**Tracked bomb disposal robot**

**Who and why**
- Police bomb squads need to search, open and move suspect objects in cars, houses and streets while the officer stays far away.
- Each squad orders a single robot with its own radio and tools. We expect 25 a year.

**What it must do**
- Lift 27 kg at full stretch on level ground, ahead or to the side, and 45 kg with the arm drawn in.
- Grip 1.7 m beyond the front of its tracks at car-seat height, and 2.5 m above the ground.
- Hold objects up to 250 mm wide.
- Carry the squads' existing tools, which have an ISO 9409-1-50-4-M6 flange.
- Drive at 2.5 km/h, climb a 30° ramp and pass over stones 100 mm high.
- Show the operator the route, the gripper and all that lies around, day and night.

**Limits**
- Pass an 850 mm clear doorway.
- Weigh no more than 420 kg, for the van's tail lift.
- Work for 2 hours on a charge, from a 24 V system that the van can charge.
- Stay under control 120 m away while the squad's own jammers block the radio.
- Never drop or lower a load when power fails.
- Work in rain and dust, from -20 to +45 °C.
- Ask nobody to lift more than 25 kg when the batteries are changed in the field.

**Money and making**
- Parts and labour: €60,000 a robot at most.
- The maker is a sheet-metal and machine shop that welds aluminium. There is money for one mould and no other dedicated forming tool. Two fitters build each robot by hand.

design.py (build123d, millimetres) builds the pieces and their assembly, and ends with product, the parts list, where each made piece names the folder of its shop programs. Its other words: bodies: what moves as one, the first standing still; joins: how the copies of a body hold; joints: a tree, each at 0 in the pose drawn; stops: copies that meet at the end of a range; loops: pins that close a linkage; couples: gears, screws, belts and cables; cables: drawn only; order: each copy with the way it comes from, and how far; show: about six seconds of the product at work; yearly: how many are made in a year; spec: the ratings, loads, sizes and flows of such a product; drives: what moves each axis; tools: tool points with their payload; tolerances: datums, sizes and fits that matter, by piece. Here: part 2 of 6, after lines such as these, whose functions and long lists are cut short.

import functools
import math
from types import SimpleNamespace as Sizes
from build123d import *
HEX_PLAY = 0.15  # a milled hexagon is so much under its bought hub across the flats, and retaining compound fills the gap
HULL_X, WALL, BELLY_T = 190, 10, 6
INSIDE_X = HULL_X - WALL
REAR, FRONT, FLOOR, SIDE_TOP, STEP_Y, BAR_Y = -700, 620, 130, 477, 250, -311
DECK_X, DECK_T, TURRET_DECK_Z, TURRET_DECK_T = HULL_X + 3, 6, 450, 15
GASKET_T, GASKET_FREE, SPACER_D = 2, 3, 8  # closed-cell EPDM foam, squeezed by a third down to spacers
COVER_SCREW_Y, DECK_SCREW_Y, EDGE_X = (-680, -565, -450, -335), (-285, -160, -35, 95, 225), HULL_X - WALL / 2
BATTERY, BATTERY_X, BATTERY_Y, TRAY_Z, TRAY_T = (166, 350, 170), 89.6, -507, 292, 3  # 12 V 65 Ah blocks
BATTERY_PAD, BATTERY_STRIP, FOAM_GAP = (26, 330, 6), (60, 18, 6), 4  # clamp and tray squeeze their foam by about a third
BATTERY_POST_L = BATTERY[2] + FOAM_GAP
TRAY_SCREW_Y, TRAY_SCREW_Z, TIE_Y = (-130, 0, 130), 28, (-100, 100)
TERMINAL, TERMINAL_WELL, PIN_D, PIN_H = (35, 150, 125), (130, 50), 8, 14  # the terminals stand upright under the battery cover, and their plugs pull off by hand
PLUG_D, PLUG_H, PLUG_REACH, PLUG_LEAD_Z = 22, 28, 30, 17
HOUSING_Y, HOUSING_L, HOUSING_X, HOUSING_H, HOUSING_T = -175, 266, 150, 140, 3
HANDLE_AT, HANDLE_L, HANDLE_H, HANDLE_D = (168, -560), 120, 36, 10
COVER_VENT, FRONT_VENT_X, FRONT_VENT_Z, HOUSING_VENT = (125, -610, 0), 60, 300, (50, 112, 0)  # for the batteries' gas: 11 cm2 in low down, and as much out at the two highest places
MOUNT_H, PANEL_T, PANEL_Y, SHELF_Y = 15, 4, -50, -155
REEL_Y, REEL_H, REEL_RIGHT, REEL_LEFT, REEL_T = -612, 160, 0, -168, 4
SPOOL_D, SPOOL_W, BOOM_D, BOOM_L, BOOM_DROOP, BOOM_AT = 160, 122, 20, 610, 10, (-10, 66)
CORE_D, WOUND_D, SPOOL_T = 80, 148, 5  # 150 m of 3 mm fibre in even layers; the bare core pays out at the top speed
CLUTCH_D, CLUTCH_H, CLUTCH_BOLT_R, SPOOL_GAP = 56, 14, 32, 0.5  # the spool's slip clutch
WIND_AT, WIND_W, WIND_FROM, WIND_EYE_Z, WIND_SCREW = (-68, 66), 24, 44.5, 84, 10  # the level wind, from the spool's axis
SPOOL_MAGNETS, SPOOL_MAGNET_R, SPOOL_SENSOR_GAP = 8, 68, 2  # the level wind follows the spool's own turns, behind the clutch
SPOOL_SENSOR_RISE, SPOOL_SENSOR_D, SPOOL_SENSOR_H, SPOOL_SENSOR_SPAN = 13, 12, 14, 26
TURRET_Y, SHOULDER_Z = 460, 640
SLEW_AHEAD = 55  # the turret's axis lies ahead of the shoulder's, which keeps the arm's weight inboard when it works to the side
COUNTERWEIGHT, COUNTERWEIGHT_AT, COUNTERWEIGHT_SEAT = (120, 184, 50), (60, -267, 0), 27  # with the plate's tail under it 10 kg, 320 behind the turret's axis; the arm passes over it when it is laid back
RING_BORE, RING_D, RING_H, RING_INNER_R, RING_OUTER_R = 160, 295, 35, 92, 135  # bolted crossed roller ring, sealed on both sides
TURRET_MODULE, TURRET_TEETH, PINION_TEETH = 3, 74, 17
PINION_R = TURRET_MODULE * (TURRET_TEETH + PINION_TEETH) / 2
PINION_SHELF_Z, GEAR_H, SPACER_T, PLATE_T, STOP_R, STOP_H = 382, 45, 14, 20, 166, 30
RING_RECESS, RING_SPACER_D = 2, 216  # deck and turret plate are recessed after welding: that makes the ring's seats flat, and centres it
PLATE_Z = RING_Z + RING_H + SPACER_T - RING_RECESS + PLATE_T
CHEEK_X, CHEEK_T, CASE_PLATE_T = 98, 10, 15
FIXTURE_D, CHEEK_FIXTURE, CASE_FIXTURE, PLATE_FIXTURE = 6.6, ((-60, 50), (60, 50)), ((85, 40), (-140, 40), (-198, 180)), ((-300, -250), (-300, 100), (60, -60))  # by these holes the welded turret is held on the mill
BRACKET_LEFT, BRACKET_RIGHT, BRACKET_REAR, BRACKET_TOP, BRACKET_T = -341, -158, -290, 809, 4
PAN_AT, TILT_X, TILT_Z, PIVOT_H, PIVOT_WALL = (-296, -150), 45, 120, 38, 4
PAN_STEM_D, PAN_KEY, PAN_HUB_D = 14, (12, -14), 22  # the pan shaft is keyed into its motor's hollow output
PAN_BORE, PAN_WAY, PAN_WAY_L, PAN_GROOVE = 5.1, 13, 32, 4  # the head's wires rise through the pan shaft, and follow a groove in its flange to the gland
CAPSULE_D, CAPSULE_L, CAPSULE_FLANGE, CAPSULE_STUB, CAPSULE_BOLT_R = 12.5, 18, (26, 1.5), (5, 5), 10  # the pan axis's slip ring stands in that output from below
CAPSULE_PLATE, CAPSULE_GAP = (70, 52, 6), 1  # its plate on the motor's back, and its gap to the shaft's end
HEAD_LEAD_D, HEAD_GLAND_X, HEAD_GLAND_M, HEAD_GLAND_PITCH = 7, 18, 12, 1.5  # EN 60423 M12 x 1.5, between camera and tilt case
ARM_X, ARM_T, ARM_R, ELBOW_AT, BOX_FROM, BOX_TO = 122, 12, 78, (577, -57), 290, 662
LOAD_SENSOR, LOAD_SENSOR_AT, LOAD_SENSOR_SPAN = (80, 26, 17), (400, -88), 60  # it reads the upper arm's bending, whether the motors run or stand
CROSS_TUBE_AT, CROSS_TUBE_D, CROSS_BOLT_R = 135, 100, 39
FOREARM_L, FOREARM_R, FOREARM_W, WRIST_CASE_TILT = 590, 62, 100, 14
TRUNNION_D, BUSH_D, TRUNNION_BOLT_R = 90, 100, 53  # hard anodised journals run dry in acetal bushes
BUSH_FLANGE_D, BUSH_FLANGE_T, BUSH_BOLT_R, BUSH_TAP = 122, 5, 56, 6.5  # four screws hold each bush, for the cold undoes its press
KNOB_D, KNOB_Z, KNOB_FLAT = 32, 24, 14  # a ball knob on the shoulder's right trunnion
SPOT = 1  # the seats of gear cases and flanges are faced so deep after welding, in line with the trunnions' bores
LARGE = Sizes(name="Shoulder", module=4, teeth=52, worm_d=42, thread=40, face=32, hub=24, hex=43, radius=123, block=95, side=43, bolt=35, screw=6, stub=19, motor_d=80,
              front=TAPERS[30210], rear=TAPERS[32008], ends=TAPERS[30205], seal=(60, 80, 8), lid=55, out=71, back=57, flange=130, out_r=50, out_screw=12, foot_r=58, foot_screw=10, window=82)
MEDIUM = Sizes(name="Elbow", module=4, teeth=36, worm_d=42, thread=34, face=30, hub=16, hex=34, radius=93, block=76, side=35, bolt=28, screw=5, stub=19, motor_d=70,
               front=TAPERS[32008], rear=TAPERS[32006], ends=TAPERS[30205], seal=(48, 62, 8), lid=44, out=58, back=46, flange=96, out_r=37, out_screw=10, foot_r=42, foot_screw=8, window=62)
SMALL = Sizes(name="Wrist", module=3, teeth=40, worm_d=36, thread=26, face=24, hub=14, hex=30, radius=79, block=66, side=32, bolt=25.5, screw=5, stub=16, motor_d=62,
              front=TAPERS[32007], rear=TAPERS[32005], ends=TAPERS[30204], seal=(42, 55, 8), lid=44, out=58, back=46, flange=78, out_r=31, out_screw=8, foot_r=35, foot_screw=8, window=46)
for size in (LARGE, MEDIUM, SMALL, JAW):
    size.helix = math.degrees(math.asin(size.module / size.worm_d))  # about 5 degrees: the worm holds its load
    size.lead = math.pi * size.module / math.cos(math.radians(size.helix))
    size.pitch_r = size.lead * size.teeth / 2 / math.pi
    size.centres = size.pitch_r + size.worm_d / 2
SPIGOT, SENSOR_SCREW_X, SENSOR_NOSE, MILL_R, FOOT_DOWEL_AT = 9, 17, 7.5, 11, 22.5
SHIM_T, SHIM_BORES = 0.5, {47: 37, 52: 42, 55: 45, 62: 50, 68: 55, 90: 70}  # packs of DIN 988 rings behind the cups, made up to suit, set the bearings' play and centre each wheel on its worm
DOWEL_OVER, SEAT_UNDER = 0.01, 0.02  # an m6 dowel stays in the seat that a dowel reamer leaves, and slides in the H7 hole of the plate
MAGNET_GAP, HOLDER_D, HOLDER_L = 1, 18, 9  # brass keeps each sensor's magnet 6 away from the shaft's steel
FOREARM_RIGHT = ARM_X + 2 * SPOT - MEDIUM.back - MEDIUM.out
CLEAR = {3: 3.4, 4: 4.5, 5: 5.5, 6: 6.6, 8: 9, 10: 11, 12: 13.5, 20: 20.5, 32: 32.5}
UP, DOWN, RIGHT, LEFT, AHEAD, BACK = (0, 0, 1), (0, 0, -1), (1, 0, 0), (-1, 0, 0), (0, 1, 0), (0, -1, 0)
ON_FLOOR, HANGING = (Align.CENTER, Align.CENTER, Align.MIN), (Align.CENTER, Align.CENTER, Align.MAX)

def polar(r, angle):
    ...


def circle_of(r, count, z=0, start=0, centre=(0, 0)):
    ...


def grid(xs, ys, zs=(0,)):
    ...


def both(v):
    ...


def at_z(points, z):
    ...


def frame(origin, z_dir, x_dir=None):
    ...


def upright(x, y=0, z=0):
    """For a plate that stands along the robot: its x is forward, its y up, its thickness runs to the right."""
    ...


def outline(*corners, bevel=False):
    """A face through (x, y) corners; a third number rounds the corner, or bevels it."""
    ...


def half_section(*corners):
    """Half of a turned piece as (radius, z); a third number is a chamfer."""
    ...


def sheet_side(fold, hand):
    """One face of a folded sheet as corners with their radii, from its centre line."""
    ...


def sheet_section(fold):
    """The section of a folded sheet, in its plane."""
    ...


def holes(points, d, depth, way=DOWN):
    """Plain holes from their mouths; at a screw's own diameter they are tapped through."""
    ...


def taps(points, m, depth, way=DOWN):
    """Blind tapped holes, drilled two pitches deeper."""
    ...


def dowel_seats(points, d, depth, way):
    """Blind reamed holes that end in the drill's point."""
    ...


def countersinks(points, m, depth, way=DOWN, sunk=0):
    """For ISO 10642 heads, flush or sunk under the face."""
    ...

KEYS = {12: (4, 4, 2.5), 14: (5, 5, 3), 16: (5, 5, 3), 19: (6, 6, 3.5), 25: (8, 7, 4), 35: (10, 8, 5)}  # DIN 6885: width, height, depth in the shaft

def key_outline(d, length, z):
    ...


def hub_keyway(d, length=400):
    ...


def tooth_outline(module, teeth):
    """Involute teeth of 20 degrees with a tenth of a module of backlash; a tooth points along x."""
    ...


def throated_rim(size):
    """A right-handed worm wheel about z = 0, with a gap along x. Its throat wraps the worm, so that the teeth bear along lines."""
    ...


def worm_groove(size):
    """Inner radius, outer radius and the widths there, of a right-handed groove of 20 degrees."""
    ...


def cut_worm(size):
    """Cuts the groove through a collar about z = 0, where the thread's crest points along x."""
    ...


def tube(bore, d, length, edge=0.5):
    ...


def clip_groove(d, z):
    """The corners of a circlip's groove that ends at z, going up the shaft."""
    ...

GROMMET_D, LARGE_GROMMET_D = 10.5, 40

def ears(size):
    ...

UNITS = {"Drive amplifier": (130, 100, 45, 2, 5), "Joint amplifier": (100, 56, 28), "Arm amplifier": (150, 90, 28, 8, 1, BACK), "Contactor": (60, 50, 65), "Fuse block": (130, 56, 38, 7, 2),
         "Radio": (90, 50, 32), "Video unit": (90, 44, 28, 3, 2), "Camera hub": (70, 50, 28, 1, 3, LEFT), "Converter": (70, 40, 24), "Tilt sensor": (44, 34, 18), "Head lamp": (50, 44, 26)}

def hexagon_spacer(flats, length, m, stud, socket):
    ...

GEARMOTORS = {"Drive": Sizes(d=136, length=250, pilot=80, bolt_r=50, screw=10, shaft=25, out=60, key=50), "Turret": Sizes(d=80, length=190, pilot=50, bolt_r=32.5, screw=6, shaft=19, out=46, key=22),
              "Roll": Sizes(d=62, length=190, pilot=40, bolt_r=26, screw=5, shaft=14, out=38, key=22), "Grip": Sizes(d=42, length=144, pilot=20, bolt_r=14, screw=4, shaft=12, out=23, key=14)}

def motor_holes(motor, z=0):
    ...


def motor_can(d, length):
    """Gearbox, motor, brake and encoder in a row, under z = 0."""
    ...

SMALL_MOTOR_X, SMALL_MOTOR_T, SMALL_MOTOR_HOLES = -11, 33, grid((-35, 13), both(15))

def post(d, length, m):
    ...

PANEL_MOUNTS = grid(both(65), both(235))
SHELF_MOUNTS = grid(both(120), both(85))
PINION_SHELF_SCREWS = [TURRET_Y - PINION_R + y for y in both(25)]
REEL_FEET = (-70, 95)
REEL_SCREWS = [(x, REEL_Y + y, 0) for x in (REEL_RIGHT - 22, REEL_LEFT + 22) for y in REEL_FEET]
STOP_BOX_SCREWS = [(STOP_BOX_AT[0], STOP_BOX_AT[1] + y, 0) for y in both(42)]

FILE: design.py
HOUSING_CORNERS, HOUSING_MIDDLES, WIDE_WASHER = grid(both(HOUSING_X + 16), both(115)), grid(both(HOUSING_X + 16), both(40)), (5.3, 20, 1.5)
HOUSING_SCREWS = HOUSING_CORNERS + HOUSING_MIDDLES
DECK_SLOT_Y, DECK_SLOT = -282, (250, 34)
EDGING_T, EDGING_LIP, EDGING_H = 1.5, 3, 9  # rubber lines the cables' slot, and stands proud of both its edges
DECK_RING_AT = (145, 175)
DECK_RING_SCREWS = grid((0,), both(26))
HANDLE_FEET = grid((0,), both(HANDLE_L / 2))
HANDLE_SCREWS = [(HANDLE_AT[0], HANDLE_AT[1] + y, 0) for _, y, _ in HANDLE_FEET]


def deck_cover(start, end, screws, tapped, slot=False):
    with BuildPart() as piece:
        with BuildSketch():
            with Locations((0, (start + end) / 2)):
                RectangleRounded(2 * DECK_X, end - start, 4)
            if slot:
                with Locations((0, DECK_SLOT_Y)):
                    SlotOverall(*DECK_SLOT, mode=Mode.SUBTRACT)
            else:
                with Locations(COVER_VENT):
                    Circle(CLEAR[32] / 2, mode=Mode.SUBTRACT)
                with Locations(*HANDLE_SCREWS):
                    Circle(CLEAR[5] / 2, mode=Mode.SUBTRACT)
        extrude(amount=DECK_T)
        holes(grid(both(EDGE_X), screws), CLEAR[5], DECK_T, UP)
        holes(tapped, 5, DECK_T, UP)
    return piece.part


def make_battery_cover():
    return deck_cover(REAR, BAR_Y - 1, COVER_SCREW_Y, REEL_SCREWS + STOP_BOX_SCREWS)


def make_main_deck():
    return deck_cover(BAR_Y + 1, STEP_Y, DECK_SCREW_Y, [(x, HOUSING_Y + y, 0) for x, y, _ in HOUSING_SCREWS] + [(x, SHELF_Y + y, 0) for x, y, _ in SHELF_MOUNTS]
                      + [(DECK_RING_AT[0], DECK_RING_AT[1] + y, 0) for _, y, _ in DECK_RING_SCREWS], slot=True)


def make_grommet_strip():
    """An angle section, laid round the main deck's slot; its lip lies under the deck, at z = 0."""
    with BuildPart() as piece:
        for out, height, mode in ((EDGING_LIP, EDGING_T, Mode.ADD), (0, EDGING_H, Mode.ADD), (-EDGING_T, EDGING_H, Mode.SUBTRACT)):
            with BuildSketch(Plane.XY.offset(-EDGING_T)):
                SlotOverall(*[across + 2 * out for across in DECK_SLOT])
            extrude(amount=height, mode=mode)
    return piece.part


def make_cover_handle():
    rear, front = both(HANDLE_L / 2)
    with BuildPart() as piece:
        with BuildLine(Plane.YZ) as bow:
            FilletPolyline((rear, 0), (rear, HANDLE_H), (front, HANDLE_H), (front, 0), radius=15)
        with BuildSketch():
            with Locations((0, rear)):
                Circle(HANDLE_D / 2)
        sweep(path=bow.line)
        holes(HANDLE_FEET, 5, 12, UP)
    return piece.part


def make_deck_ring():
    """A ring pull to lift the deck by; folded down, it passes under the turret."""
    with BuildPart() as piece:
        add(flat(44, 64, 2, [(DECK_RING_SCREWS, CLEAR[5])]))
        with Locations((0, 0, 4)):
            Torus(17, 2.2)
        with Locations((-17, 0, 2)):
            Box(8, 12, 5, align=ON_FLOOR)
    return piece.part


TRAY = Sizes(plane=Plane.XZ, t=TRAY_T, r=3, path=[(TRAY_T / 2 - INSIDE_X, 45), (TRAY_T / 2 - INSIDE_X, TRAY_T / 2), (INSIDE_X - TRAY_T / 2, TRAY_T / 2), (INSIDE_X - TRAY_T / 2, 45)])


def make_battery_tray():
    with BuildPart() as piece:
        extrude(sheet_section(TRAY), BATTERY[1] / 2 + 2, both=True)
        holes(grid((0,), TIE_Y), CLEAR[6], TRAY_T, UP)
        holes(grid((INSIDE_X,), TRAY_SCREW_Y, (TRAY_SCREW_Z,)), CLEAR[6], 2 * INSIDE_X, LEFT)
    return piece.part


def make_battery():
    with BuildPart() as piece:
        Box(*BATTERY, align=ON_FLOOR)
        chamfer(piece.edges().filter_by(Axis.X).group_by(Axis.Z)[-1], 4)
        with Locations((0, (BATTERY[1] - TERMINAL_WELL[1]) / 2, TERMINAL[2])):
            Box(*TERMINAL_WELL, BATTERY[2], align=ON_FLOOR, mode=Mode.SUBTRACT)
        with Locations(*[(x, *TERMINAL[1:]) for x in both(TERMINAL[0])]):
            Cylinder(PIN_D / 2, PIN_H, align=ON_FLOOR)
        with Locations(*grid((0,), both(BATTERY[1] / 5), BATTERY[2:])):  # two handles, sunk in the lid
            Box(100, 70, 32, align=HANGING, mode=Mode.SUBTRACT)
            Box(100, 16, 8, align=HANGING)
    return piece.part


def make_battery_plug():
    """Insulated all over; it latches on its pin, and the button on its side frees it."""
    with BuildPart() as piece:
        revolve(half_section((0, 0), (PLUG_D / 2, 0), (PLUG_D / 2, PLUG_H, 2), (0, PLUG_H)), axis=Axis.Z)
        for way, r, length in ((AHEAD, 8.5, PLUG_REACH), (BACK, 4, PLUG_D / 2 + 2)):
            with Locations(frame((0, 0, PLUG_LEAD_Z), way)):
                Cylinder(r, length, align=ON_FLOOR)
        holes([(0, 0, 0)], PIN_D, PIN_H + 1, UP)
    return piece.part


def flat(length, width, t, plain=(), tapped=(), corner=6):
    """A plate with groups of holes, each (points, diameter)."""
    with BuildPart() as piece:
        with BuildSketch():
            RectangleRounded(length, width, corner)
        extrude(amount=t)
        for points, d in (*plain, *tapped):
            holes(at_z(points, 0), d, t, UP)
    return piece.part


CLAMP_Y = BATTERY[1] / 2 + FOAM_GAP + TRAY_T / 2
BATTERY_CLAMP = Sizes(plane=Plane.YZ, t=TRAY_T, r=3, path=[(-CLAMP_Y, -25), (-CLAMP_Y, TRAY_T / 2), (CLAMP_Y, TRAY_T / 2), (CLAMP_Y, -25)])


def make_battery_clamp():
    with BuildPart() as piece:
        extrude(sheet_section(BATTERY_CLAMP), 35, both=True)
        holes(grid((0,), TIE_Y), CLEAR[6], TRAY_T, UP)
    return piece.part


def make_battery_post():
    return post(12, BATTERY_POST_L, 6)


def make_battery_pad():
    return flat(*BATTERY_PAD, corner=4)


def make_battery_strip():
    return flat(*BATTERY_STRIP, corner=4)


def ear_holes(units):
    return [tuple((place * Pos(p)).position) for name, place in units for p in ears(UNITS[name])]


PANEL_UNITS = [("Fuse block", Pos(0, -195)), ("Contactor", Pos(0, -115)), ("Drive amplifier", Pos(0, -20)), ("Drive amplifier", Pos(0, 100) * Rot(0, 0, 180)), ("Joint amplifier", Pos(0, 195))]
CAN_POSTS, CLIP_EYE = grid((-57,), (-145, -85)), (12, 0, 5)  # two clips hold the CAN lead inboard, clear of the chains
SHELF_UNITS = [("Radio", Pos(62, 55)), ("Video unit", Pos(62, -10)), ("Converter", Pos(55, -70)), ("Tilt sensor", Pos(-65, 81))]
BOARD, BOARD_HOLES, MAIN_BOARD_AT = (120, 90, 1.6), grid(both(54), both(39)), Pos(-65, 0) * Rot(0, 0, 90)
HEADERS = [(45, -22), (45, 22), (0, -37), (0, 37), (-45, 22), (-45, -22), (-28, -37), (30, 37), (-28, 37), (45, 2)]  # the boards' connectors; the last four are the main board's only


def make_power_panel():
    return flat(160, 500, PANEL_T, [(PANEL_MOUNTS, CLEAR[5])], [(ear_holes(PANEL_UNITS), 4), (CAN_POSTS, 6)])


def make_lead_clip():
    """A rubber-lined clip for one cable of 5; it runs along y."""
    x, _, r = CLIP_EYE
    with BuildPart() as piece:
        extrude(Plane.XZ * outline((-6, 0), (x + r, 0, r - 0.1), (x + r, 2 * r, r - 0.1), (x - r, 2 * r, r - 0.1), (x - r, 2), (-6, 2)), 6, both=True)
        holes([(x, 6, r)], 5, 12, BACK)
        holes([(0, 0, 0)], CLEAR[6], 2, UP)
    return piece.part


def make_electronics_tray():
    return flat(270, 200, PANEL_T, [(SHELF_MOUNTS, CLEAR[5])], [(ear_holes(SHELF_UNITS), 4), ([tuple((MAIN_BOARD_AT * Pos(p)).position) for p in BOARD_HOLES], 3)])


def make_main_board():
    return flat(*BOARD, [(BOARD_HOLES, 3.2)], corner=3)


def make_axis_board():
    return flat(*BOARD, [(BOARD_HOLES, 3.2)], corner=3)


HOUSING_HALF = [(HOUSING_X + 28, HOUSING_T / 2), (HOUSING_X - HOUSING_T / 2, HOUSING_T / 2), (HOUSING_X - HOUSING_T / 2, 86), (100, HOUSING_H - HOUSING_T / 2)]
HOUSING = Sizes(plane=Plane.XZ, t=HOUSING_T, r=4, path=HOUSING_HALF + [(-x, z) for x, z in HOUSING_HALF[::-1]])
ANTENNAS = grid(both(68), (-108,), (HOUSING_H,))
ISOLATOR_AT, CHARGE_AT = (92, 75, 0), (5, 105, 0)
DECK_SOCKETS, FIBRE_SOCKET = [(32, 50, 0), (-25, 50, 0), (-62, 50, 0), (-108, 86, 0)], (-108, 50, 0)  # all that stands on the battery cover unplugs here
RELEASE_AT = (-45, 105, 0)  # 24 V from outside opens both drive brakes here, for towing


def make_deck_housing():
    with BuildPart() as piece:
        extrude(sheet_section(HOUSING), HOUSING_L / 2, both=True)
        holes(HOUSING_SCREWS, CLEAR[5], HOUSING_T, UP)
        holes(ANTENNAS, CLEAR[20], HOUSING_T)
    return piece.part


def make_housing_gasket():
    with BuildPart() as piece:
        with BuildSketch():
            RectangleRounded(2 * HOUSING_HALF[0][0], HOUSING_L + 4, 4)
            RectangleRounded(2 * HOUSING_X - 14, HOUSING_L - 16, 4, mode=Mode.SUBTRACT)
        extrude(amount=GASKET_FREE)
        holes(HOUSING_SCREWS, SPACER_D, GASKET_FREE, UP)
    return piece.part


def housing_end(stems=(), vents=()):
    inside = sheet_side(HOUSING, 1)[1:-1]
    with BuildPart() as piece:
        extrude(outline((inside[0][0], 0), *inside[1:-1], (inside[-1][0], 0)), HOUSING_T)
        for points, size in ((stems, 20), (vents, 32)):
            if points:
                holes(points, CLEAR[size], HOUSING_T, UP)
    return piece.part


def make_housing_front():
    return housing_end()


def make_housing_rear():
    return housing_end([ISOLATOR_AT, CHARGE_AT, RELEASE_AT, *DECK_SOCKETS, FIBRE_SOCKET], [HOUSING_VENT])


def make_stop_box():
    with BuildPart() as piece:
        Box(64, 64, 44, align=ON_FLOOR)
        fillet(piece.edges().filter_by(Axis.Z), 8)
        Box(22, 98, 4, align=ON_FLOOR)
        holes(grid((0,), both(42)), CLEAR[5], 4, UP)
    return piece.part


def make_stop_button():
    with BuildPart() as piece:
        revolve(half_section((0, 44), (14, 44), (14, 54), (10, 54), (10, 60), (20, 60), (20, 70, 4), (0, 70)), axis=Axis.Z)
    return piece.part


# ======== The pivot of pan, tilt and reel; z = 0 is the outside of the wall that carries it
PIVOT_BEARING, PIVOT_SEAT, PIVOT_SET_Z = (20, 42, 16), 14, 9  # double row 3004-2RS
PIVOT_FEET, PIVOT_BOLTS = circle_of(32, 4, 0, 45), circle_of(21, 4, 0, 45)


def pivot_holes(place, feet=PIVOT_FEET, bush=14):
    """In the wall: for the motor's bush and screws, and for the pivot's housing."""
    way = tuple(Plane(place).z_dir * -1)
    moved = lambda points: [(place * Pos(p)).position for p in points]
    holes(moved([(0, 0, 0)]), bush, PIVOT_WALL, way)
    if feet:
        holes(moved(feet), 4, PIVOT_WALL, way)
    countersinks(moved(SMALL_MOTOR_HOLES), 4, PIVOT_WALL, way)


def make_pivot_housing():
    seat, top = PIVOT_BEARING[1] / 2 + 0.02, PIVOT_SEAT + PIVOT_BEARING[2]
    with BuildPart() as piece:
        revolve(half_section((18, 0), (38, 0, 0.5), (38, 6, 0.5), (27, 6), (27, top, 1), (seat, top, 0.5), (seat, PIVOT_SEAT), (18, PIVOT_SEAT)), axis=Axis.Z)
        holes(PIVOT_FEET, CLEAR[4], 6, UP)
        holes([(27, 0, PIVOT_SET_Z)], 4.5, 12, LEFT)  # for the set screw's key
    return piece.part


def pivot_profile():
    """A pivot shaft's corners from its journal to the middle of its flange."""
    top = PIVOT_SEAT + PIVOT_BEARING[2]
    return (10, 2, 0.5), *clip_groove(20, PIVOT_SEAT), (10, top), (13, top), (13, PIVOT_H - 6), (28, PIVOT_H - 6, 0.5), (28, PIVOT_H, 0.5), (0, PIVOT_H)


def make_pivot_shaft():
    with BuildPart() as piece:
        revolve(half_section((0, 2), *pivot_profile()), axis=Axis.Z)
        holes([(0, 0, 2)], 8, 12, UP)
        holes([(10, 0, PIVOT_SET_Z)], 4, 10, LEFT)
        holes(at_z(PIVOT_BOLTS, PIVOT_H), 5, 6)
    return piece.part


CAPSULE_Z, CAPSULE_SCREWS = -PIVOT_WALL - SMALL_MOTOR_T - CAPSULE_PLATE[2], circle_of(CAPSULE_BOLT_R, 3, 0, 30)
PAN_END = CAPSULE_Z + CAPSULE_L + CAPSULE_GAP


def make_pan_shaft():
    with BuildPart() as piece:
        revolve(half_section((0, PAN_END), (PAN_STEM_D / 2, PAN_END, 0.8), (PAN_STEM_D / 2, 2), *pivot_profile()), axis=Axis.Z)
        Hole(PAN_BORE / 2)
        holes([(0, 0, PIVOT_H)], PAN_WAY, PAN_WAY_L)
        with BuildSketch(Plane.XY.offset(PIVOT_H)):
            SlotCenterPoint((HEAD_GLAND_X / 2, 0), (HEAD_GLAND_X, 0), PAN_WAY)
        extrude(amount=-PAN_GROOVE, mode=Mode.SUBTRACT)
        extrude(key_outline(PAN_STEM_D, *PAN_KEY), KEYS[PAN_STEM_D][1], dir=RIGHT, mode=Mode.SUBTRACT)
        holes(at_z(PIVOT_BOLTS, PIVOT_H), 5, 6)
    return piece.part

def make_capsule_plate():
    """Holds the slip ring's stator under the pan motor."""
    t = CAPSULE_PLATE[2]
    with BuildPart() as piece:
        with BuildSketch(), Locations((SMALL_MOTOR_X, 0)):
            RectangleRounded(*CAPSULE_PLATE[:2], 6)
        extrude(amount=t)
        holes([(0, 0, 0)], CAPSULE_D + 0.5, t, UP)
        holes(CAPSULE_SCREWS, 3, t, UP)
        countersinks(SMALL_MOTOR_HOLES, 4, t, UP)
    return piece.part


def make_pan_slip_ring_stator():
    """Its flange hangs under z = 0."""
    (flange, t), r = CAPSULE_FLANGE, CAPSULE_D / 2
    with BuildPart() as piece:
        revolve(half_section((0, -t), (flange / 2, -t), (flange / 2, 0), (r, 0), (r, CAPSULE_L, 0.5), (0, CAPSULE_L)), axis=Axis.Z)
        holes([(0, 0, CAPSULE_L)], CAPSULE_STUB[0] + 0.1, 2)
        holes([(0, 0, 0)], CAPSULE_STUB[0] + 2.1, CAPSULE_L - 2, UP)
        holes(CAPSULE_SCREWS, CLEAR[3], t)
    return piece.part


def make_pan_slip_ring_rotor():
    r, top = CAPSULE_STUB[0] / 2, CAPSULE_L + CAPSULE_STUB[1]
    with BuildPart() as piece:
        revolve(half_section((0, 0.05), (r + 1, 0.05), (r + 1, CAPSULE_L - 2.05), (r, CAPSULE_L - 2.05), (r, top, 0.5), (0, top)), axis=Axis.Z)
    return piece.part


# ======== Reel: the cheeks stand on z = 0 with their inner face at x = 0; y = 0 is the spool's axis
REEL_CHEEKS = {hand: Sizes(plane=Plane.XZ, t=REEL_T, r=5, path=[(-hand * 36, REEL_T / 2), (hand * REEL_T / 2, REEL_T / 2), (hand * REEL_T / 2, REEL_H + 96)]) for hand in (-1, 1)}
REEL_DRIVE, WIND_DRIVE = frame((0, 0, REEL_H), LEFT, UP), frame((0, WIND_AT[0], REEL_H + WIND_AT[1]), LEFT, BACK)
REEL_W, WIND_SET_Z, WIND_EYE, CLUTCH_BOLTS = REEL_RIGHT - REEL_LEFT, 7.5, (-97, -58), circle_of(CLUTCH_BOLT_R, 4)
EYELET_SEAT = GROMMET_D - 0.2
WIND_TO = REEL_W - 1 - WIND_W / 2
WIND_DRAWN = (WIND_FROM + WIND_TO) / 2
REEL_BAR_AT, BRIDGE_AT, BRIDGE_SCREWS = (-86, REEL_H + 40), (62, REEL_H + 89), both(22)
REEL_TIES = [(0, *REEL_BAR_AT)] + [(0, BRIDGE_AT[0] + y, BRIDGE_AT[1]) for y in BRIDGE_SCREWS]
BOOM_PLACE = Pos(0, BOOM_AT[0], REEL_H + BOOM_AT[1]) * Rot(BOOM_DROOP, 0, 0)
BOOM_SCREWS = [(0, -8, -17), (0, 55, -17)]
SPOOL_SENSOR, SPOOL_SENSOR_SCREWS = upright(REEL_T, 0, REEL_H) * Pos(polar(SPOOL_MAGNET_R, SPOOL_SENSOR_RISE)), grid((0,), both(SPOOL_SENSOR_SPAN / 2))


def reel_cheek(hand):
    top, out = REEL_H + 96, (hand, 0, 0)
    with BuildPart() as piece:
        extrude(sheet_section(REEL_CHEEKS[hand]), 130, both=True)
        extrude(Plane.YZ * outline((-86, 0), (115, 0), (115, 40), (95, top, 8), (-98, top, 14), (-98, REEL_H + 20), (-86, 40)), 40, both=True, mode=Mode.INTERSECT)
        holes(grid((-hand * 22,), REEL_FEET), CLEAR[5], REEL_T, UP)
        if hand > 0:
            holes(REEL_TIES, CLEAR[5], REEL_T, out)
            pivot_holes(REEL_DRIVE)
            pivot_holes(WIND_DRIVE, feet=())
            holes([SPOOL_SENSOR.position], SPOOL_SENSOR_D + 0.5, REEL_T, LEFT)
            holes([(SPOOL_SENSOR * Pos(p)).position for p in SPOOL_SENSOR_SCREWS], 4, REEL_T, LEFT)
        else:
            countersinks([(-REEL_T, y, z) for _, y, z in REEL_TIES], 5, REEL_T, RIGHT)
            holes([(0, 0, REEL_H)], CLEAR[20], REEL_T, out)
            holes([WIND_DRIVE.position], 10, REEL_T, out)
            countersinks([(BOOM_PLACE * Pos(p)).position for p in BOOM_SCREWS], 5, REEL_T, out)
    return piece.part


def make_right_reel_cheek():
    return reel_cheek(1)


def make_left_reel_cheek():
    return reel_cheek(-1)


def make_reel_bar():
    return post(14, REEL_W, 5)


def make_reel_bridge():
    half = REEL_W / 2
    with BuildPart() as piece:
        Box(2 * half, 64, WALL, align=ON_FLOOR)
        for hand in (-1, 1):
            taps(grid((hand * half,), BRIDGE_SCREWS, (WALL / 2,)), 5, 11, (-hand, 0, 0))
    return piece.part


def make_spool():
    r, core = SPOOL_D / 2, CORE_D / 2
    with BuildPart() as piece:
        revolve(half_section((0, 0), (r, 0, 1), (r, SPOOL_T, 1), (core, SPOOL_T), (core, SPOOL_W - SPOOL_T), (r, SPOOL_W - SPOOL_T, 1), (r, SPOOL_W, 1), (core - 3, SPOOL_W), (core - 3, 6), (0, 6)), axis=Axis.Z)
        holes([(0, 0, 0)], CLUTCH_D - 4, 6, UP)
        countersinks(CLUTCH_BOLTS, 4, 6, UP)
        holes(circle_of(SPOOL_MAGNET_R, SPOOL_MAGNETS), 6.2, 3, UP)
        holes([(core, 0, SPOOL_W - 14)], 5, 8, LEFT)  # the fibre's inner end
    return piece.part


def make_spool_sensor():
    """Its flange lies on the cheek's outer face."""
    r, reach = SPOOL_SENSOR_D / 2, REEL_T + PIVOT_H + SPOOL_GAP - SPOOL_SENSOR_GAP
    with BuildPart() as piece:
        with BuildSketch():
            SlotCenterToCenter(SPOOL_SENSOR_SPAN, 11, rotation=90)
        extrude(amount=4)
        revolve(half_section((0, -reach), (r, -reach, 0.5), (r, 0), (r + 2.5, 0), (r + 2.5, SPOOL_SENSOR_H, 2), (0, SPOOL_SENSOR_H)), axis=Axis.Z)
        holes(SPOOL_SENSOR_SCREWS, CLEAR[4], 4, UP)
    return piece.part


def make_clutch_hub():
    with BuildPart() as piece:
        revolve(half_section((0, -SPOOL_GAP), (CLUTCH_D / 2 - 2.5, -SPOOL_GAP), (CLUTCH_D / 2 - 2.5, 6.5), (CLUTCH_D / 2, 6.5), (CLUTCH_D / 2, CLUTCH_H, 0.5), (0, CLUTCH_H)), axis=Axis.Z)
        holes(at_z(PIVOT_BOLTS, CLUTCH_H), CLEAR[5], CLUTCH_H + SPOOL_GAP)
    return piece.part


def make_clutch_ring():
    with BuildPart() as piece:
        revolve(half_section((CLUTCH_D / 2 + 0.03, 6), (CORE_D / 2 - 3.3, 6, 0.5), (CORE_D / 2 - 3.3, CLUTCH_H, 0.5), (CLUTCH_D / 2 + 0.03, CLUTCH_H)), axis=Axis.Z)
        holes(CLUTCH_BOLTS, 4, CLUTCH_H, UP)
    return piece.part


def make_wind_screw():
    """Two turns for each of the spool's lay the fibre side by side; z = 0 is the right cheek's inner face."""
    r, stop = WIND_SCREW / 2, WIND_FROM - WIND_W / 2
    with BuildPart() as piece:
        revolve(half_section((0, 2), (9, 2, 0.5), (9, stop, 0.5), (3.9, stop), (3.9, stop + 3.5), (r, stop + 3.5), (r, REEL_W - 2, 0.8), (4, REEL_W - 2), (4, REEL_W + REEL_T, 0.5), (0, REEL_W + REEL_T)), axis=Axis.Z)
        holes([(0, 0, 2)], 8, 12, UP)
        holes([(9, 0, WIND_SET_Z)], 4, 9, LEFT)
    return piece.part


def make_wind_carriage():
    """Runs on the screw and the reel's bar; x is forward and y up from the spool's axis."""
    rear, front = WIND_EYE
    with BuildPart() as piece:
        extrude(outline((rear, 26, 8), (-82, 26, 6), (front, 61, 10), (front, WIND_EYE_Z + 11, 2), (rear, WIND_EYE_Z + 11, 2)), WIND_W / 2, both=True)
        holes([(*WIND_AT, WIND_W / 2)], WIND_SCREW, WIND_W)
        holes([(REEL_BAR_AT[0], REEL_BAR_AT[1] - REEL_H, WIND_W / 2)], 14.4, WIND_W)
        holes([(rear, WIND_EYE_Z, 0)], EYELET_SEAT, front - rear, RIGHT)
    return piece.part


def make_fibre():
    return tube(CORE_D, WOUND_D, SPOOL_W - 2 * SPOOL_T)


def make_boom_clamp():
    """y lies along the boom, x = 0 on the cheek."""
    with BuildPart() as piece:
        extrude(Plane.YZ * outline((-40, -26, 4), (72, -26, 8), (72, 22, 20), (-40, 22, 8)), 44, dir=LEFT)
        holes([(-24, -40, 0)], BOOM_D + 0.1, 50, AHEAD)
        taps(BOOM_SCREWS, 5, 11, LEFT)
        holes([(-24, -22, 22)], 6, 22)
    return piece.part


def make_boom():
    return tube(BOOM_D - 4, BOOM_D, BOOM_L, 0)


def make_boom_collar():
    """Carries the fibre half way along the boom."""
    with BuildPart() as piece:
        extrude(outline((-16, -33, 8), (16, -33, 8), (16, 18, 16), (-16, 18, 16)), 12)
        holes([(0, 0, 0)], BOOM_D + 0.1, 12, UP)
        holes([(0, -21, 0)], GROMMET_D, 12, UP)
        holes([(0, 18, 6)], 5, 18, BACK)
    return piece.part


GUIDE_OFFSET, GUIDE_R, GUIDE_SEAT, GUIDE_BELL = 18, 32, 18, 26  # the boom lies under the fibre's way


def make_boom_guide():
    """The knob on the boom's end: the fibre leaves it through a bell mouth, whichever way it trails."""
    with BuildPart() as piece:
        revolve(Plane.XZ * outline((4, -GUIDE_SEAT, 2), (GUIDE_R, -GUIDE_SEAT, 4), (GUIDE_R, GUIDE_BELL + 2, 2), (4, GUIDE_BELL + 2, GUIDE_BELL)), axis=Axis.Z)
        holes([(0, -GUIDE_OFFSET, -GUIDE_SEAT)], BOOM_D + 0.1, GUIDE_SEAT, UP)
        holes([(GUIDE_R, -GUIDE_OFFSET, -8)], 5, GUIDE_R, LEFT)
    return piece.part


# ======== Turret
RING_SCREWS, RACE_R = circle_of(RING_INNER_R, 12, 0, 15), 113.75
AXIS_H = SHOULDER_Z - PLATE_Z
HOOD_HALF = [(106.5, 3), (63.2, AXIS_H + 40.7), (30.6, AXIS_H + 69.5)]
HOOD = Sizes(plane=Plane.YZ, t=3, r=6, path=HOOD_HALF + [(-y, z) for y, z in HOOD_HALF[::-1]])
HOOD_HOLE = 4.8  # ISO 273 coarse for M4, since four bends lie between the hood's two slopes
TURRET_GLANDS = [(-188, 24), (-226, 38), (-258, 38)]  # in the bracket's right wall, above the turret plate; the first is the harness's
BRACKET_SCREW_Y, BRACKET_SCREW_X = (-260, -140, -20, 100), (-315, -190)
CLIP_AT, HARNESS_WAY = (20, -135, 0), 74
COUNTERWEIGHT_SCREWS = grid((25, 95), (-327, -207))


def hood_screws(x):
    """Mouths on the cheek's slopes, with the way in."""
    a, b = Vector(0, *HOOD_HALF[0]), Vector(0, *HOOD_HALF[1])
    inward = (b - a).normalized().rotate(Axis.X, 90)
    flip = lambda v, hand: (v.X, hand * v.Y, v.Z)
    return [([flip(a + (b - a) * f + inward * (HOOD.t / 2) + Vector(x, 0, 0), hand) for f in (0.1, 0.38)], flip(inward, hand)) for hand in (-1, 1)]


def hood_gland():
    """On the outside of the rear slope."""
    points, way = hood_screws(-55)[0]
    return frame(Vector(points[0]) - Vector(way) * HOOD.t + Vector(way).rotate(Axis.X, 90) * 14, -Vector(way), RIGHT)


def make_ring_outer():
    with BuildPart() as piece:
        revolve(half_section((RACE_R + 0.05, 0), (RING_D / 2, 0, 1.5), (RING_D / 2, RING_H, 1.5), (RACE_R + 0.05, RING_H), (RACE_R + 0.05, 27.5), (RACE_R + 10.05, 17.5), (RACE_R + 0.05, 7.5)), axis=Axis.Z)
        holes(circle_of(RING_OUTER_R, 12, RING_H, 15), CLEAR[10], RING_H)
        holes(circle_of(RING_OUTER_R, 12, RING_H, 15), 17.5, 10.8)
    return piece.part


def make_ring_inner():
    with BuildPart() as piece:
        revolve(half_section((RING_BORE / 2, 0, 1.5), (RACE_R - 0.05, 0), (RACE_R - 0.05, 7.5), (RACE_R + 9.95, 17.5), (RACE_R - 0.05, 27.5), (RACE_R - 0.05, RING_H), (RING_BORE / 2, RING_H, 1.5)), axis=Axis.Z)
        holes(RING_SCREWS, 10, RING_H, UP)
    return piece.part


def make_turret_gear():
    """Hangs under the ring, whose bore takes its spigot."""
    with BuildPart() as piece:
        extrude(Pos(0, 0, -GEAR_H) * tooth_outline(TURRET_MODULE, TURRET_TEETH), 25, dir=UP)
        revolve(half_section((0, 25 - GEAR_H), (103, 25 - GEAR_H), (103, 0, 0.5), (RING_BORE / 2 - 0.03, 0), (RING_BORE / 2 - 0.03, 4, 0.5), (0, 4)), axis=Axis.Z)
        Hole(74)
        holes(RING_SCREWS, CLEAR[10], GEAR_H)
    return piece.part


def make_turret_pinion():
    bore = GEARMOTORS["Turret"].shaft
    with BuildPart() as piece:
        extrude(Pos(0, 0, 10) * tooth_outline(TURRET_MODULE, PINION_TEETH), 27, dir=UP)
        Cylinder(18, 10, align=ON_FLOOR)
        Hole(bore / 2)
        hub_keyway(bore)
        holes([(0, 18, 5)], 5, 18, BACK)
    return piece.part


def make_pinion_shelf():
    """Its ends are fitted to the welded hull. It is pushed into mesh on a 0.3 foil, which its screws' 0.8 of play each way allows, and tightened from outside."""
    motor = GEARMOTORS["Turret"]
    with BuildPart() as piece:
        Box(2 * INSIDE_X, 80, WALL, align=ON_FLOOR)
        holes([(0, 0, 0)], motor.pilot + 0.5, WALL, UP)
        countersinks(motor_holes(motor, WALL), motor.screw, WALL)
        for hand in (-1, 1):
            taps([(hand * INSIDE_X, y - TURRET_Y + PINION_R, WALL / 2) for y in PINION_SHELF_SCREWS], 5, 13, (-hand, 0, 0))
    return piece.part


def make_turret_spacer():
    """Its spigot enters the ring's bore, and its rim the turret plate's recess."""
    r, spigot = RING_SPACER_D / 2 - 0.03, RING_BORE / 2 - 0.03
    with BuildPart() as piece:
        revolve(half_section((74, -4), (spigot, -4, 0.5), (spigot, 0), (r, 0, 0.5), (r, SPACER_T, 0.5), (74, SPACER_T)), axis=Axis.Z)
        holes(RING_SCREWS, CLEAR[10], SPACER_T, UP)
    return piece.part


def make_turret_plate():
    """Its top is z = 0, and the shoulder's axis lies over y = 0."""
    nose = SLEW_AHEAD + STOP_R + 18
    with BuildPart() as piece:
        extrude(outline((BRACKET_LEFT, BRACKET_REAR), (BRACKET_RIGHT + BRACKET_T, BRACKET_REAR, 2), (BRACKET_RIGHT + BRACKET_T, -150, 20), (-5, -150, 15), (-5, -365, 10), (125, -365, 10), (125, 155, 40), (22, nose, 12), (-22, nose, 12),
                        (-150, 135, 30), (BRACKET_LEFT, 135)), PLATE_T, dir=DOWN)
        with Locations((0, SLEW_AHEAD, 0)):
            holes([(0, 0, 0)], HARNESS_WAY, PLATE_T)
            holes([(0, 0, -PLATE_T)], RING_SPACER_D, RING_RECESS, UP)
            holes(RING_SCREWS, CLEAR[10], PLATE_T)
            holes([(0, STOP_R, 0)], 10, PLATE_T)
        holes(at_z(PLATE_FIXTURE, 0), FIXTURE_D, PLATE_T)
        holes(at_z(COUNTERWEIGHT_SCREWS, 0), 10, PLATE_T)
        taps([CLIP_AT], 6, 13)
        taps(grid((BRACKET_LEFT,), BRACKET_SCREW_Y, (-PLATE_T / 2,)), 5, 11, RIGHT)
        taps(grid(BRACKET_SCREW_X, (BRACKET_REAR,), (-PLATE_T / 2,)), 5, 11, AHEAD)
    return piece.part


def make_counterweight():
    """A piece of steel bar on the turret plate's tail, in the plate's own frame."""
    top = COUNTERWEIGHT[2]
    with BuildPart() as piece:
        with Locations(COUNTERWEIGHT_AT):
            Box(*COUNTERWEIGHT, align=ON_FLOOR)
        holes(at_z(COUNTERWEIGHT_SCREWS, top), CLEAR[10], top)
        holes(at_z(COUNTERWEIGHT_SCREWS, top), 17.5, top - COUNTERWEIGHT_SEAT)
    return piece.part


def make_harness_collar():
    """Keeps the rain on the turret plate out of the hull"""
    return tube(HARNESS_WAY, HARNESS_WAY + 14, 12, 0)


def make_stop_sleeve():
    return tube(10.5, 19, STOP_H)


def make_buffer():
    return tube(18.4, 25, STOP_H - 2)  # stretched by 3% onto the stop sleeve


def make_left_turret_cheek():
    inside = sheet_side(HOOD, 1)
    foot = inside[0][0] + inside[0][1] * (inside[0][0] - inside[1][0]) / (inside[1][1] - inside[0][1])
    with BuildPart() as piece:
        extrude(outline((foot, 0), *inside[1:-1], (-foot, 0)), CHEEK_T)
        holes([(0, AXIS_H, 0)], BUSH_D, CHEEK_T, UP)
        holes(at_z(CHEEK_FIXTURE, 0), FIXTURE_D, CHEEK_T, UP)
        for points, way in hood_screws(CHEEK_T / 2):
            taps([(y, z, x) for x, y, z in points], 4, 9, (way[1], way[2], 0))
    return piece.part


def make_turret_cheek():
    """The right one, which carries the shoulder's bush."""
    with BuildPart() as piece:
        add(make_left_turret_cheek())
        taps(bush_screws(CHEEK_T, (0, AXIS_H)), 4, BUSH_TAP)
    return piece.part


def make_turret_hood():
    with BuildPart() as piece:
        extrude(sheet_section(HOOD), CHEEK_X + CHEEK_T, both=True)
        for x in both(CHEEK_X + CHEEK_T / 2):
            for points, way in hood_screws(x):
                holes(points, HOOD_HOLE, HOOD.t, -Vector(way))
        holes([hood_gland().position], CLEAR[32], HOOD.t, -Plane(hood_gland()).z_dir)
    return piece.part


ARM_UNITS = [("Arm amplifier", Pos(-180, 147)), ("Camera hub", Pos(-190, 219))]  # their sockets face along the plate, with 100 free for plugs and bends
AXIS_BOARD_AT = Pos(0, AXIS_H + 8)


def make_case_plate():
    with BuildPart() as piece:
        extrude(outline((-168, 0), (112, 0), (90, AXIS_H + 90, 70), (-60, AXIS_H + 90, 20), (-110, 244, 20), (-280, 244, 10), (-280, 88, 10), (-168, 88, 12)), CASE_PLATE_T)
        case_holes(LARGE, (0, AXIS_H), CASE_PLATE_T, CASE_PLATE_T, 90 + FOOT_DOWEL_AT)
        holes(at_z(CASE_FIXTURE, 0), FIXTURE_D, CASE_PLATE_T, UP)
        taps(at_z(ear_holes(ARM_UNITS), 0), 4, 8, UP)
        taps([(x, y + AXIS_BOARD_AT.position.Y, 0) for x, y, _ in BOARD_HOLES], 3, 8, UP)
    return piece.part


def make_bracket_sill():
    """Shuts the camera bracket's right side under the shoulder case's lid"""
    front = NOSE_R - BRACKET_T / 2 - 0.4
    with BuildPart() as piece:
        with BuildSketch():
            add(outline((-LID_CUT, 0), (front, 0), (front, AXIS_H), (-LID_CUT, AXIS_H - 22)))
            with Locations((0, AXIS_H)):
                Circle(LID_CUT, mode=Mode.SUBTRACT)
        extrude(amount=BRACKET_T)
    return piece.part


def make_cable_clip():
    """A rubber-lined clip for two cables of 13; they run along x."""
    with BuildPart() as piece:
        extrude(Plane.YZ * outline((8, 0), (8, 2), (-9, 2), (-9, 30, 8), (-27, 30, 8), (-27, 0, 8)), 7.5, both=True)
        extrude(Plane.YZ * outline((-11.5, 2, 6), (-11.5, 28, 6), (-24.5, 28, 6), (-24.5, 2, 6)), 7.5, both=True, mode=Mode.SUBTRACT)
        holes([(0, 0, 0)], CLEAR[6], 2, UP)
    return piece.part


# ======== Worm gear cases: the worm lies along x at y = centres, its motor at +x
def lid_screws(size, z):
    return [(*polar(size.radius - 6, 35 - k * 250 / 6), z) for k in range(7)]


def end_screws(size, z=0):
    return grid(both(size.bolt), both(size.bolt), (z,))


def flange_dowels(size, z=0, centre=(0, 0)):
    """Two dowels, as thick as the screws, carry the joint's torque"""
    return circle_of(size.out_r, 2, z, 90, centre)


def foot_dowels(size, z=0, centre=(0, 0), start=FOOT_DOWEL_AT):
    return circle_of(size.foot_r, 2, z, start, centre)


def foot_boss(size):
    return size.foot_r + size.foot_screw + 2


def shaft_end(size):
    return SENSOR_NOSE + MAGNET_GAP - size.back


def gear_case(size):
    rear, boss, near, far = size.hub + size.rear[2] + SHIM_T, foot_boss(size), size.centres - size.side, size.centres + size.side
    with BuildPart() as piece:
        with BuildSketch(Plane.XY.offset(size.side)) as drum:
            Circle(size.radius)
            with Locations((0, far / 2)):
                Rectangle(2 * size.block, far)
            fillet(drum.vertices().filter_by_position(Axis.Y, 1, near), MILL_R)
        extrude(amount=-size.side - size.face / 2 - 9)
        half = [(boss, 0), (boss, near, MILL_R), (size.block, near), (size.block, far)]
        extrude(outline(*half, *[(-c[0], *c[1:]) for c in half[::-1]]), size.side, dir=DOWN)
        Cylinder(boss, size.back, align=HANGING)
        holes([(0, 0, size.side)], 2 * size.radius - 24, size.side + size.face / 2 + 3)
        holes([(0, 0, 0)], size.rear[1], rear)
        holes([(0, 0, 0)], size.rear[1] - 8, size.back - SENSOR_NOSE)
        holes([(0, 0, 0)], 16.5, size.back)
        holes([(size.block, size.centres, 0)], size.ends[1], 2 * size.block, LEFT)
        holes(grid(both(SENSOR_SCREW_X), (0,), (-size.back,)), 4, SENSOR_NOSE, UP)
        taps(lid_screws(size, size.side), size.screw, 15)
        taps(circle_of(size.foot_r, 8, -size.back), size.foot_screw, 2 * size.foot_screw + 3, UP)
        holes(foot_dowels(size, -size.back), size.out_screw - SEAT_UNDER, size.out_screw + 2, UP)
        for hand in (-1, 1):
            taps([(hand * size.block, size.centres + y, z) for y, z, _ in end_screws(size)], size.screw, 2 * size.screw + 5, (-hand, 0, 0))
    return piece.part


def gear_lid(size):
    seat, lip, spigot, top = size.front[1] / 2, size.seal[1] / 2, size.radius - 12.03, size.hub + size.front[2] + SHIM_T
    with BuildPart() as piece:
        revolve(half_section((seat, size.hub + 2, 0.5), (seat + 8, size.hub + 2, 1), (seat + 8, size.side - 3), (spigot, size.side - 3, 0.5), (spigot, size.side), (size.radius, size.side), (size.radius, size.lid, 2), (lip, size.lid, 0.5), (lip, top), (seat, top)), axis=Axis.Z)
        holes(lid_screws(size, size.lid), CLEAR[size.screw], size.lid - size.side)
    return piece.part


def worm_cap(size):
    """Takes the worm's thrust, 19 kN at the shoulder's peak."""
    r = size.ends[1] / 2 - 0.03
    with BuildPart() as piece:
        with BuildSketch():
            RectangleRounded(2 * size.side, 2 * size.side, 7)
        extrude(amount=6)
        Cylinder(r, SPIGOT - SHIM_T, align=HANGING)
        holes([(0, 0, SHIM_T - SPIGOT)], size.ends[1] - 10, 4, UP)
        holes(end_screws(size), CLEAR[size.screw], 6, UP)
    return piece.part


def output_shaft(size):
    clip, land, front, cone, end = -size.hub - size.rear[2], size.seal[0] / 2, size.front[0] / 2, size.hub + size.front[3], shaft_end(size)
    with BuildPart() as piece:
        revolve(half_section((0, end), (size.rear[0] / 2, end, 0.6), *clip_groove(size.rear[0], clip), (size.rear[0] / 2, 0.5 - size.hub), (front, 0.5 - size.hub), (front, cone), (front + 3, cone), (front + 3, cone + 1.5),
                             (land, cone + 3), (land, size.lid + 2), (size.flange / 2, size.lid + 2, 0.5), (size.flange / 2, size.out, 1), (0, size.out)), axis=Axis.Z)
        with BuildSketch(Plane.XY.offset(-size.hub)):
            Circle(front + 1)
            RegularPolygon((size.hex - HEX_PLAY) / 2, 6, major_radius=False, mode=Mode.SUBTRACT)
        extrude(amount=2 * size.hub, mode=Mode.SUBTRACT)
        holes(circle_of(size.out_r, 6, size.out), size.out_screw, size.out - size.lid - 2)
        holes(flange_dowels(size, size.out), size.out_screw - SEAT_UNDER, size.out - size.lid - 2)
        if size is not SMALL:
            holes([(0, 0, size.out)], 16 - SEAT_UNDER, 13)
        holes([(0, 0, end)], HOLDER_D, HOLDER_L, UP)
    return piece.part


def make_magnet_holder():
    with BuildPart() as piece:
        revolve(half_section((0, 0), (HOLDER_D / 2 - 0.03, 0), (HOLDER_D / 2 - 0.03, HOLDER_L, 0.5), (0, HOLDER_L)), axis=Axis.Z)
        holes([(0, 0, 0)], 6.05, 3, UP)
    return piece.part


def worm_wheel(size):
    """An aluminium bronze rim on a steel hub. At the rated torques its flanks bear 606 MPa at most of the 660 allowed, and its roots 82 of 128 (DIN 3996)."""
    hub, rim = size.hex / 2 + 10, size.pitch_r - 4 * size.module
    with BuildPart() as piece:
        add(throated_rim(size))
        for hand in (-1, 1):
            with BuildSketch(Plane.XY.offset(hand * 5)):
                Circle(rim)
            extrude(amount=size.face, dir=(0, 0, hand), mode=Mode.SUBTRACT)
        Cylinder(hub, 2 * size.hub)
        with BuildSketch():
            RegularPolygon(size.hex / 2, 6, major_radius=False)
        extrude(amount=size.hub, both=True, mode=Mode.SUBTRACT)
    return piece.part


def worm(size):
    root, tip = worm_groove(size)[:2]
    neck, journal, end = root - 0.5, size.ends[0] / 2, size.block - SPIGOT
    shoulder = end - size.ends[2]
    with BuildPart() as piece:
        revolve(half_section((0, -end), (journal, -end, 0.8), (journal, -shoulder), (neck, -shoulder), (neck, -size.thread), (tip, -size.thread), (tip, size.thread), (neck, size.thread), (neck, shoulder),
                             (journal, shoulder), (journal, end + 1, 0.8), (size.stub / 2, end + 1), (size.stub / 2, size.block + 32, 0.8), (0, size.block + 32)), axis=Axis.Z)
        cut_worm(size)
        extrude(key_outline(size.stub, 25, size.block + 16), 10, dir=RIGHT, mode=Mode.SUBTRACT)
    return piece.part


def worm_motor(size):
    """A braked gearmotor with a hollow output; its spigot holds the worm's bearing. The shoulder's motor hangs beside its output."""
    with BuildPart() as piece:
        Cylinder(size.ends[1] / 2 - 0.03, SPIGOT, align=HANGING)
        if size is LARGE:
            extrude(outline((-size.side, -size.side, 7), (138, -size.side, 42), (138, size.side, 42), (-size.side, size.side, 7)), 55)
            with Locations((95, 0, 0)):
                add(Solid.revolve(half_section(*motor_can(size.motor_d, 160), (size.motor_d / 2, 0), (0, 0)), 360, Axis.Z))
        else:
            extrude(outline(*[(x * size.side, y * size.side, 7) for x, y in ((-1, -1), (1, -1), (1, 1), (-1, 1))]), 10)
            revolve(half_section(*[(c[0], -c[1], *c[2:]) for c in motor_can(size.motor_d, 200)], (size.motor_d / 2, 10), (0, 10)), axis=Axis.Z)
        holes([(0, 0, -SPIGOT)], size.ends[1] - 10, SPIGOT, UP)
        holes([(0, 0, 0)], 30.1, 38, UP)
        holes([(0, 0, 33.9)], 34.1, 4.1, UP)
        holes(end_screws(size), CLEAR[size.screw], 55, UP)
    return piece.part


def worm_motor_output(size):
    with BuildPart() as piece:
        revolve(half_section((size.stub / 2, 0), (15, 0), (15, 33.95), (17, 33.95), (17, 37.95), (size.stub / 2, 37.95)), axis=Axis.Z)
        hub_keyway(size.stub)
    return piece.part


def make_angle_sensor():
    with BuildPart() as piece:
        with BuildSketch():
            SlotCenterToCenter(2 * SENSOR_SCREW_X, 11)
        extrude(amount=4)
        revolve(half_section((0, -SENSOR_NOSE), (8, -SENSOR_NOSE), (8, 0), (13, 0), (13, 13, 2), (0, 13)), axis=Axis.Z)
        holes(grid(both(SENSOR_SCREW_X), (0,)), CLEAR[4], 4, UP)
    return piece.part


def make_shoulder_case():
    return gear_case(LARGE)


def make_shoulder_lid():
    return gear_lid(LARGE)


def make_shoulder_cap():
    return worm_cap(LARGE)


def make_shoulder_shaft():
    return output_shaft(LARGE)


def make_shoulder_worm():
    return worm(LARGE)


def make_elbow_case():
    return gear_case(MEDIUM)


def make_elbow_lid():
    return gear_lid(MEDIUM)


def make_elbow_cap():
    return worm_cap(MEDIUM)


def make_elbow_shaft():
    return output_shaft(MEDIUM)


def make_elbow_worm():
    return worm(MEDIUM)


def make_wrist_case():
    return gear_case(SMALL)


def make_wrist_lid():
    return gear_lid(SMALL)


def make_wrist_cap():
    return worm_cap(SMALL)


def make_wrist_shaft():
    return output_shaft(SMALL)


def make_wrist_worm():
    return worm(SMALL)


def trunnion(length, knob=False):
    """z = 0 lies on the outside of the plate that it passes."""
    r = TRUNNION_D / 2
    top = [(40, 8), (36, 12), (10, 12), (10, KNOB_Z, 1), (0, KNOB_Z)] if knob else [(40, 8), (38, 10), (0, 10)]
    with BuildPart() as piece:
        revolve(half_section((0, 0), (r - 9, 0), (r - 9, -length, 0.5), (r - 0.08, -length, 1), (r - 0.08, 0), (62, 0), (62, 8, 1.5), *top), axis=Axis.Z)
        holes(circle_of(TRUNNION_BOLT_R, 6), CLEAR[6], 8, UP)
        if knob:
            taps([(0, 0, KNOB_Z)], 8, 15)
    return piece.part


def make_shoulder_trunnion():
    return trunnion(ARM_X + ARM_T - CHEEK_X, knob=True)


def make_ball_knob():
    with BuildPart() as piece:
        with Locations((0, 0, KNOB_FLAT)):
            Sphere(KNOB_D / 2)
        split(bisect_by=Plane.XY)
        Cylinder(4, 12, align=HANGING)
    return piece.part


def make_arm_trunnion():
    return trunnion(ARM_X + ARM_T + FOREARM_RIGHT - FOREARM_W + WALL)


def bush_screws(z=0, centre=(0, 0)):
    return circle_of(BUSH_BOLT_R, 4, z, 45, centre)


def make_trunnion_bush():
    r, bore = BUSH_D / 2 + 0.045, TRUNNION_D / 2 + 0.1
    with BuildPart() as piece:
        revolve(half_section((bore, -WALL), (r, -WALL, 0.5), (r, 0), (BUSH_FLANGE_D / 2, 0), (BUSH_FLANGE_D / 2, BUSH_FLANGE_T), (bore, BUSH_FLANGE_T, 0.5)), axis=Axis.Z)
        holes(bush_screws(), CLEAR[4], BUSH_FLANGE_T, UP)
    return piece.part


def trunnion_holes(centre):
    holes([(*centre, 0)], TRUNNION_D, ARM_T, UP)
    holes(circle_of(TRUNNION_BOLT_R, 6, 0, 0, centre), 6, ARM_T, UP)


def spot_face(centre, d, face):
    holes([(*centre, face)], d + 1, SPOT, DOWN if face else UP)


def flange_holes(size, centre, t, face, middle=16):
    """face is the z of the side that the flange lies on."""
    spot_face(centre, size.flange, face)
    holes([(*centre, 0)], middle, t, UP)
    holes(circle_of(size.out_r, 6, 0, 0, centre), CLEAR[size.out_screw], t, UP)
    holes(flange_dowels(size, 0, centre), size.out_screw, t, UP)

def case_holes(size, centre, t, face, dowel_at, turn=0):
    """The window takes the angle sensor, and passes the cutter that faces an inner seat from behind."""
    spot_face(centre, 2 * foot_boss(size), face)
    holes([(*centre, 0)], size.window, t, UP)
    holes(circle_of(size.foot_r, 8, 0, turn, centre), CLEAR[size.foot_screw], t, UP)
    holes(foot_dowels(size, 0, centre, turn + dowel_at), size.out_screw, t, UP)


# ======== Upper arm: x runs from the shoulder along the box's top
CROSS_BOLTS, CROSS_DOWELS = circle_of(CROSS_BOLT_R, 4, 0, 45), circle_of(CROSS_BOLT_R, 2, 0, 90)  # the tube takes the elbow's torque to the left plate
ARM_GLANDS, SENSOR_WAY = [(BOX_FROM + 36, v, 0) for v in (-22, -62)], (470, -40, 0)
CABLE_POST_AT, CABLE_POST_L = (232, -24, 0), 50
LOAD_SENSOR_FEET = grid(both(LOAD_SENSOR_SPAN / 2), (0,))
LOAD_SENSOR_SCREWS = [(LOAD_SENSOR_AT[0] + x, LOAD_SENSOR_AT[1], 0) for x, _, _ in LOAD_SENSOR_FEET]
ARM_BOX = Sizes(plane=Plane.YZ, t=4, r=5, path=[(BOX_TO, ARM_R - 2), (BOX_FROM + 2, ARM_R - 2), (BOX_FROM + 2, -104), (BOX_FROM + 40, -104)])


def arm_plate(hand):
    low = ELBOW_AT[1] - (BOX_TO - ELBOW_AT[0])
    with BuildPart() as piece:
        extrude(outline((-ARM_R, ARM_R, ARM_R - 5), (-ARM_R, 8 - ARM_R, ARM_R - 5), (BOX_TO, low - 8, 80), (BOX_TO, ARM_R, 2)), ARM_T)
        holes([(CROSS_TUBE_AT + x, y, 0) for x, y, _ in CROSS_BOLTS], CLEAR[8], ARM_T, UP)
        holes([(CROSS_TUBE_AT + x, y, 0) for x, y, _ in CROSS_DOWELS], 10, ARM_T, UP)
        if hand > 0:
            trunnion_holes((0, 0))
            case_holes(MEDIUM, ELBOW_AT, ARM_T, 0, -FOOT_DOWEL_AT)
            holes(ARM_GLANDS, 20, ARM_T, UP)
            holes([CABLE_POST_AT], 6, ARM_T, UP)
            holes([SENSOR_WAY], GROMMET_D, ARM_T, UP)
            holes(LOAD_SENSOR_SCREWS, CLEAR[6], ARM_T, UP)
        else:
            flange_holes(LARGE, (0, 0), ARM_T, 0)
            trunnion_holes(ELBOW_AT)
    return piece.part


def make_right_arm_plate():
    return arm_plate(1)


def make_left_arm_plate():
    return arm_plate(-1)


def make_load_sensor():
    """It stands on two feet, and measures how the plate stretches between them."""
    with BuildPart() as piece:
        Box(*LOAD_SENSOR, align=ON_FLOOR)
        chamfer(piece.edges().filter_by(Axis.Y).group_by(Axis.Z)[-1], 3)
        Box(2 * LOAD_SENSOR_SPAN - LOAD_SENSOR[0], LOAD_SENSOR[1], 1, align=ON_FLOOR, mode=Mode.SUBTRACT)
        holes(LOAD_SENSOR_FEET, 6, 11, UP)
    return piece.part


def make_cable_post():
    """Carries a clip."""
    return hexagon_spacer(10, CABLE_POST_L, 6, 10, 14)


def make_arm_box():
    with BuildPart() as piece:
        extrude(sheet_section(ARM_BOX), ARM_X, both=True)
    return piece.part


def make_cross_tube():
    r = CROSS_TUBE_D / 2
    with BuildPart() as piece:
        revolve(half_section((30, -ARM_X), (r, -ARM_X, 0.5), (r, 26 - ARM_X), (r - 8, 34 - ARM_X), (r - 8, -14), (r - 2, -8), (r - 2, 8), (r - 8, 14), (r - 8, ARM_X - 34), (r, ARM_X - 26), (r, ARM_X, 0.5), (30, ARM_X)), axis=Axis.Z)
        for hand in (-1, 1):
            taps(at_z(CROSS_BOLTS, hand * ARM_X), 8, 17, (0, 0, -hand))
            dowel_seats(at_z(CROSS_DOWELS, hand * ARM_X), 10 - SEAT_UNDER, 12, (0, 0, -hand))
    return piece.part


# ======== Forearm: x runs from the elbow to the wrist
SKIN_R = FOREARM_R - 3
SKIN = Sizes(plane=Plane.YZ, t=4, r=SKIN_R - 4, path=[(2, SKIN_R - 2), (FOREARM_L + SKIN_R - 2, SKIN_R - 2), (FOREARM_L + SKIN_R - 2, 2 - SKIN_R), (FOREARM_L - 2, 2 - SKIN_R)])
WRIST_CASE = Pos(FOREARM_L, 0) * Rot(0, 0, 180 - WRIST_CASE_TILT)  # in the plane of the cheeks
COVER_POSTS, COVER_SPAN, COVER_DEPTH = [(x, SMALL.centres, 0) for x in (300, 420)], (220, 445), 86
MOTOR_COVER = Sizes(plane=Plane.YZ, t=2, r=3, path=[(SMALL.centres - 36, 2), (SMALL.centres - 36, COVER_DEPTH + 1), (SMALL.centres + 48, COVER_DEPTH + 1), (SMALL.centres + 48, 2)])
FOREARM_WAYS = {1: (FOREARM_L - 205, 28, 0), -1: (115, 0, 0)}  # where the cables leave and enter
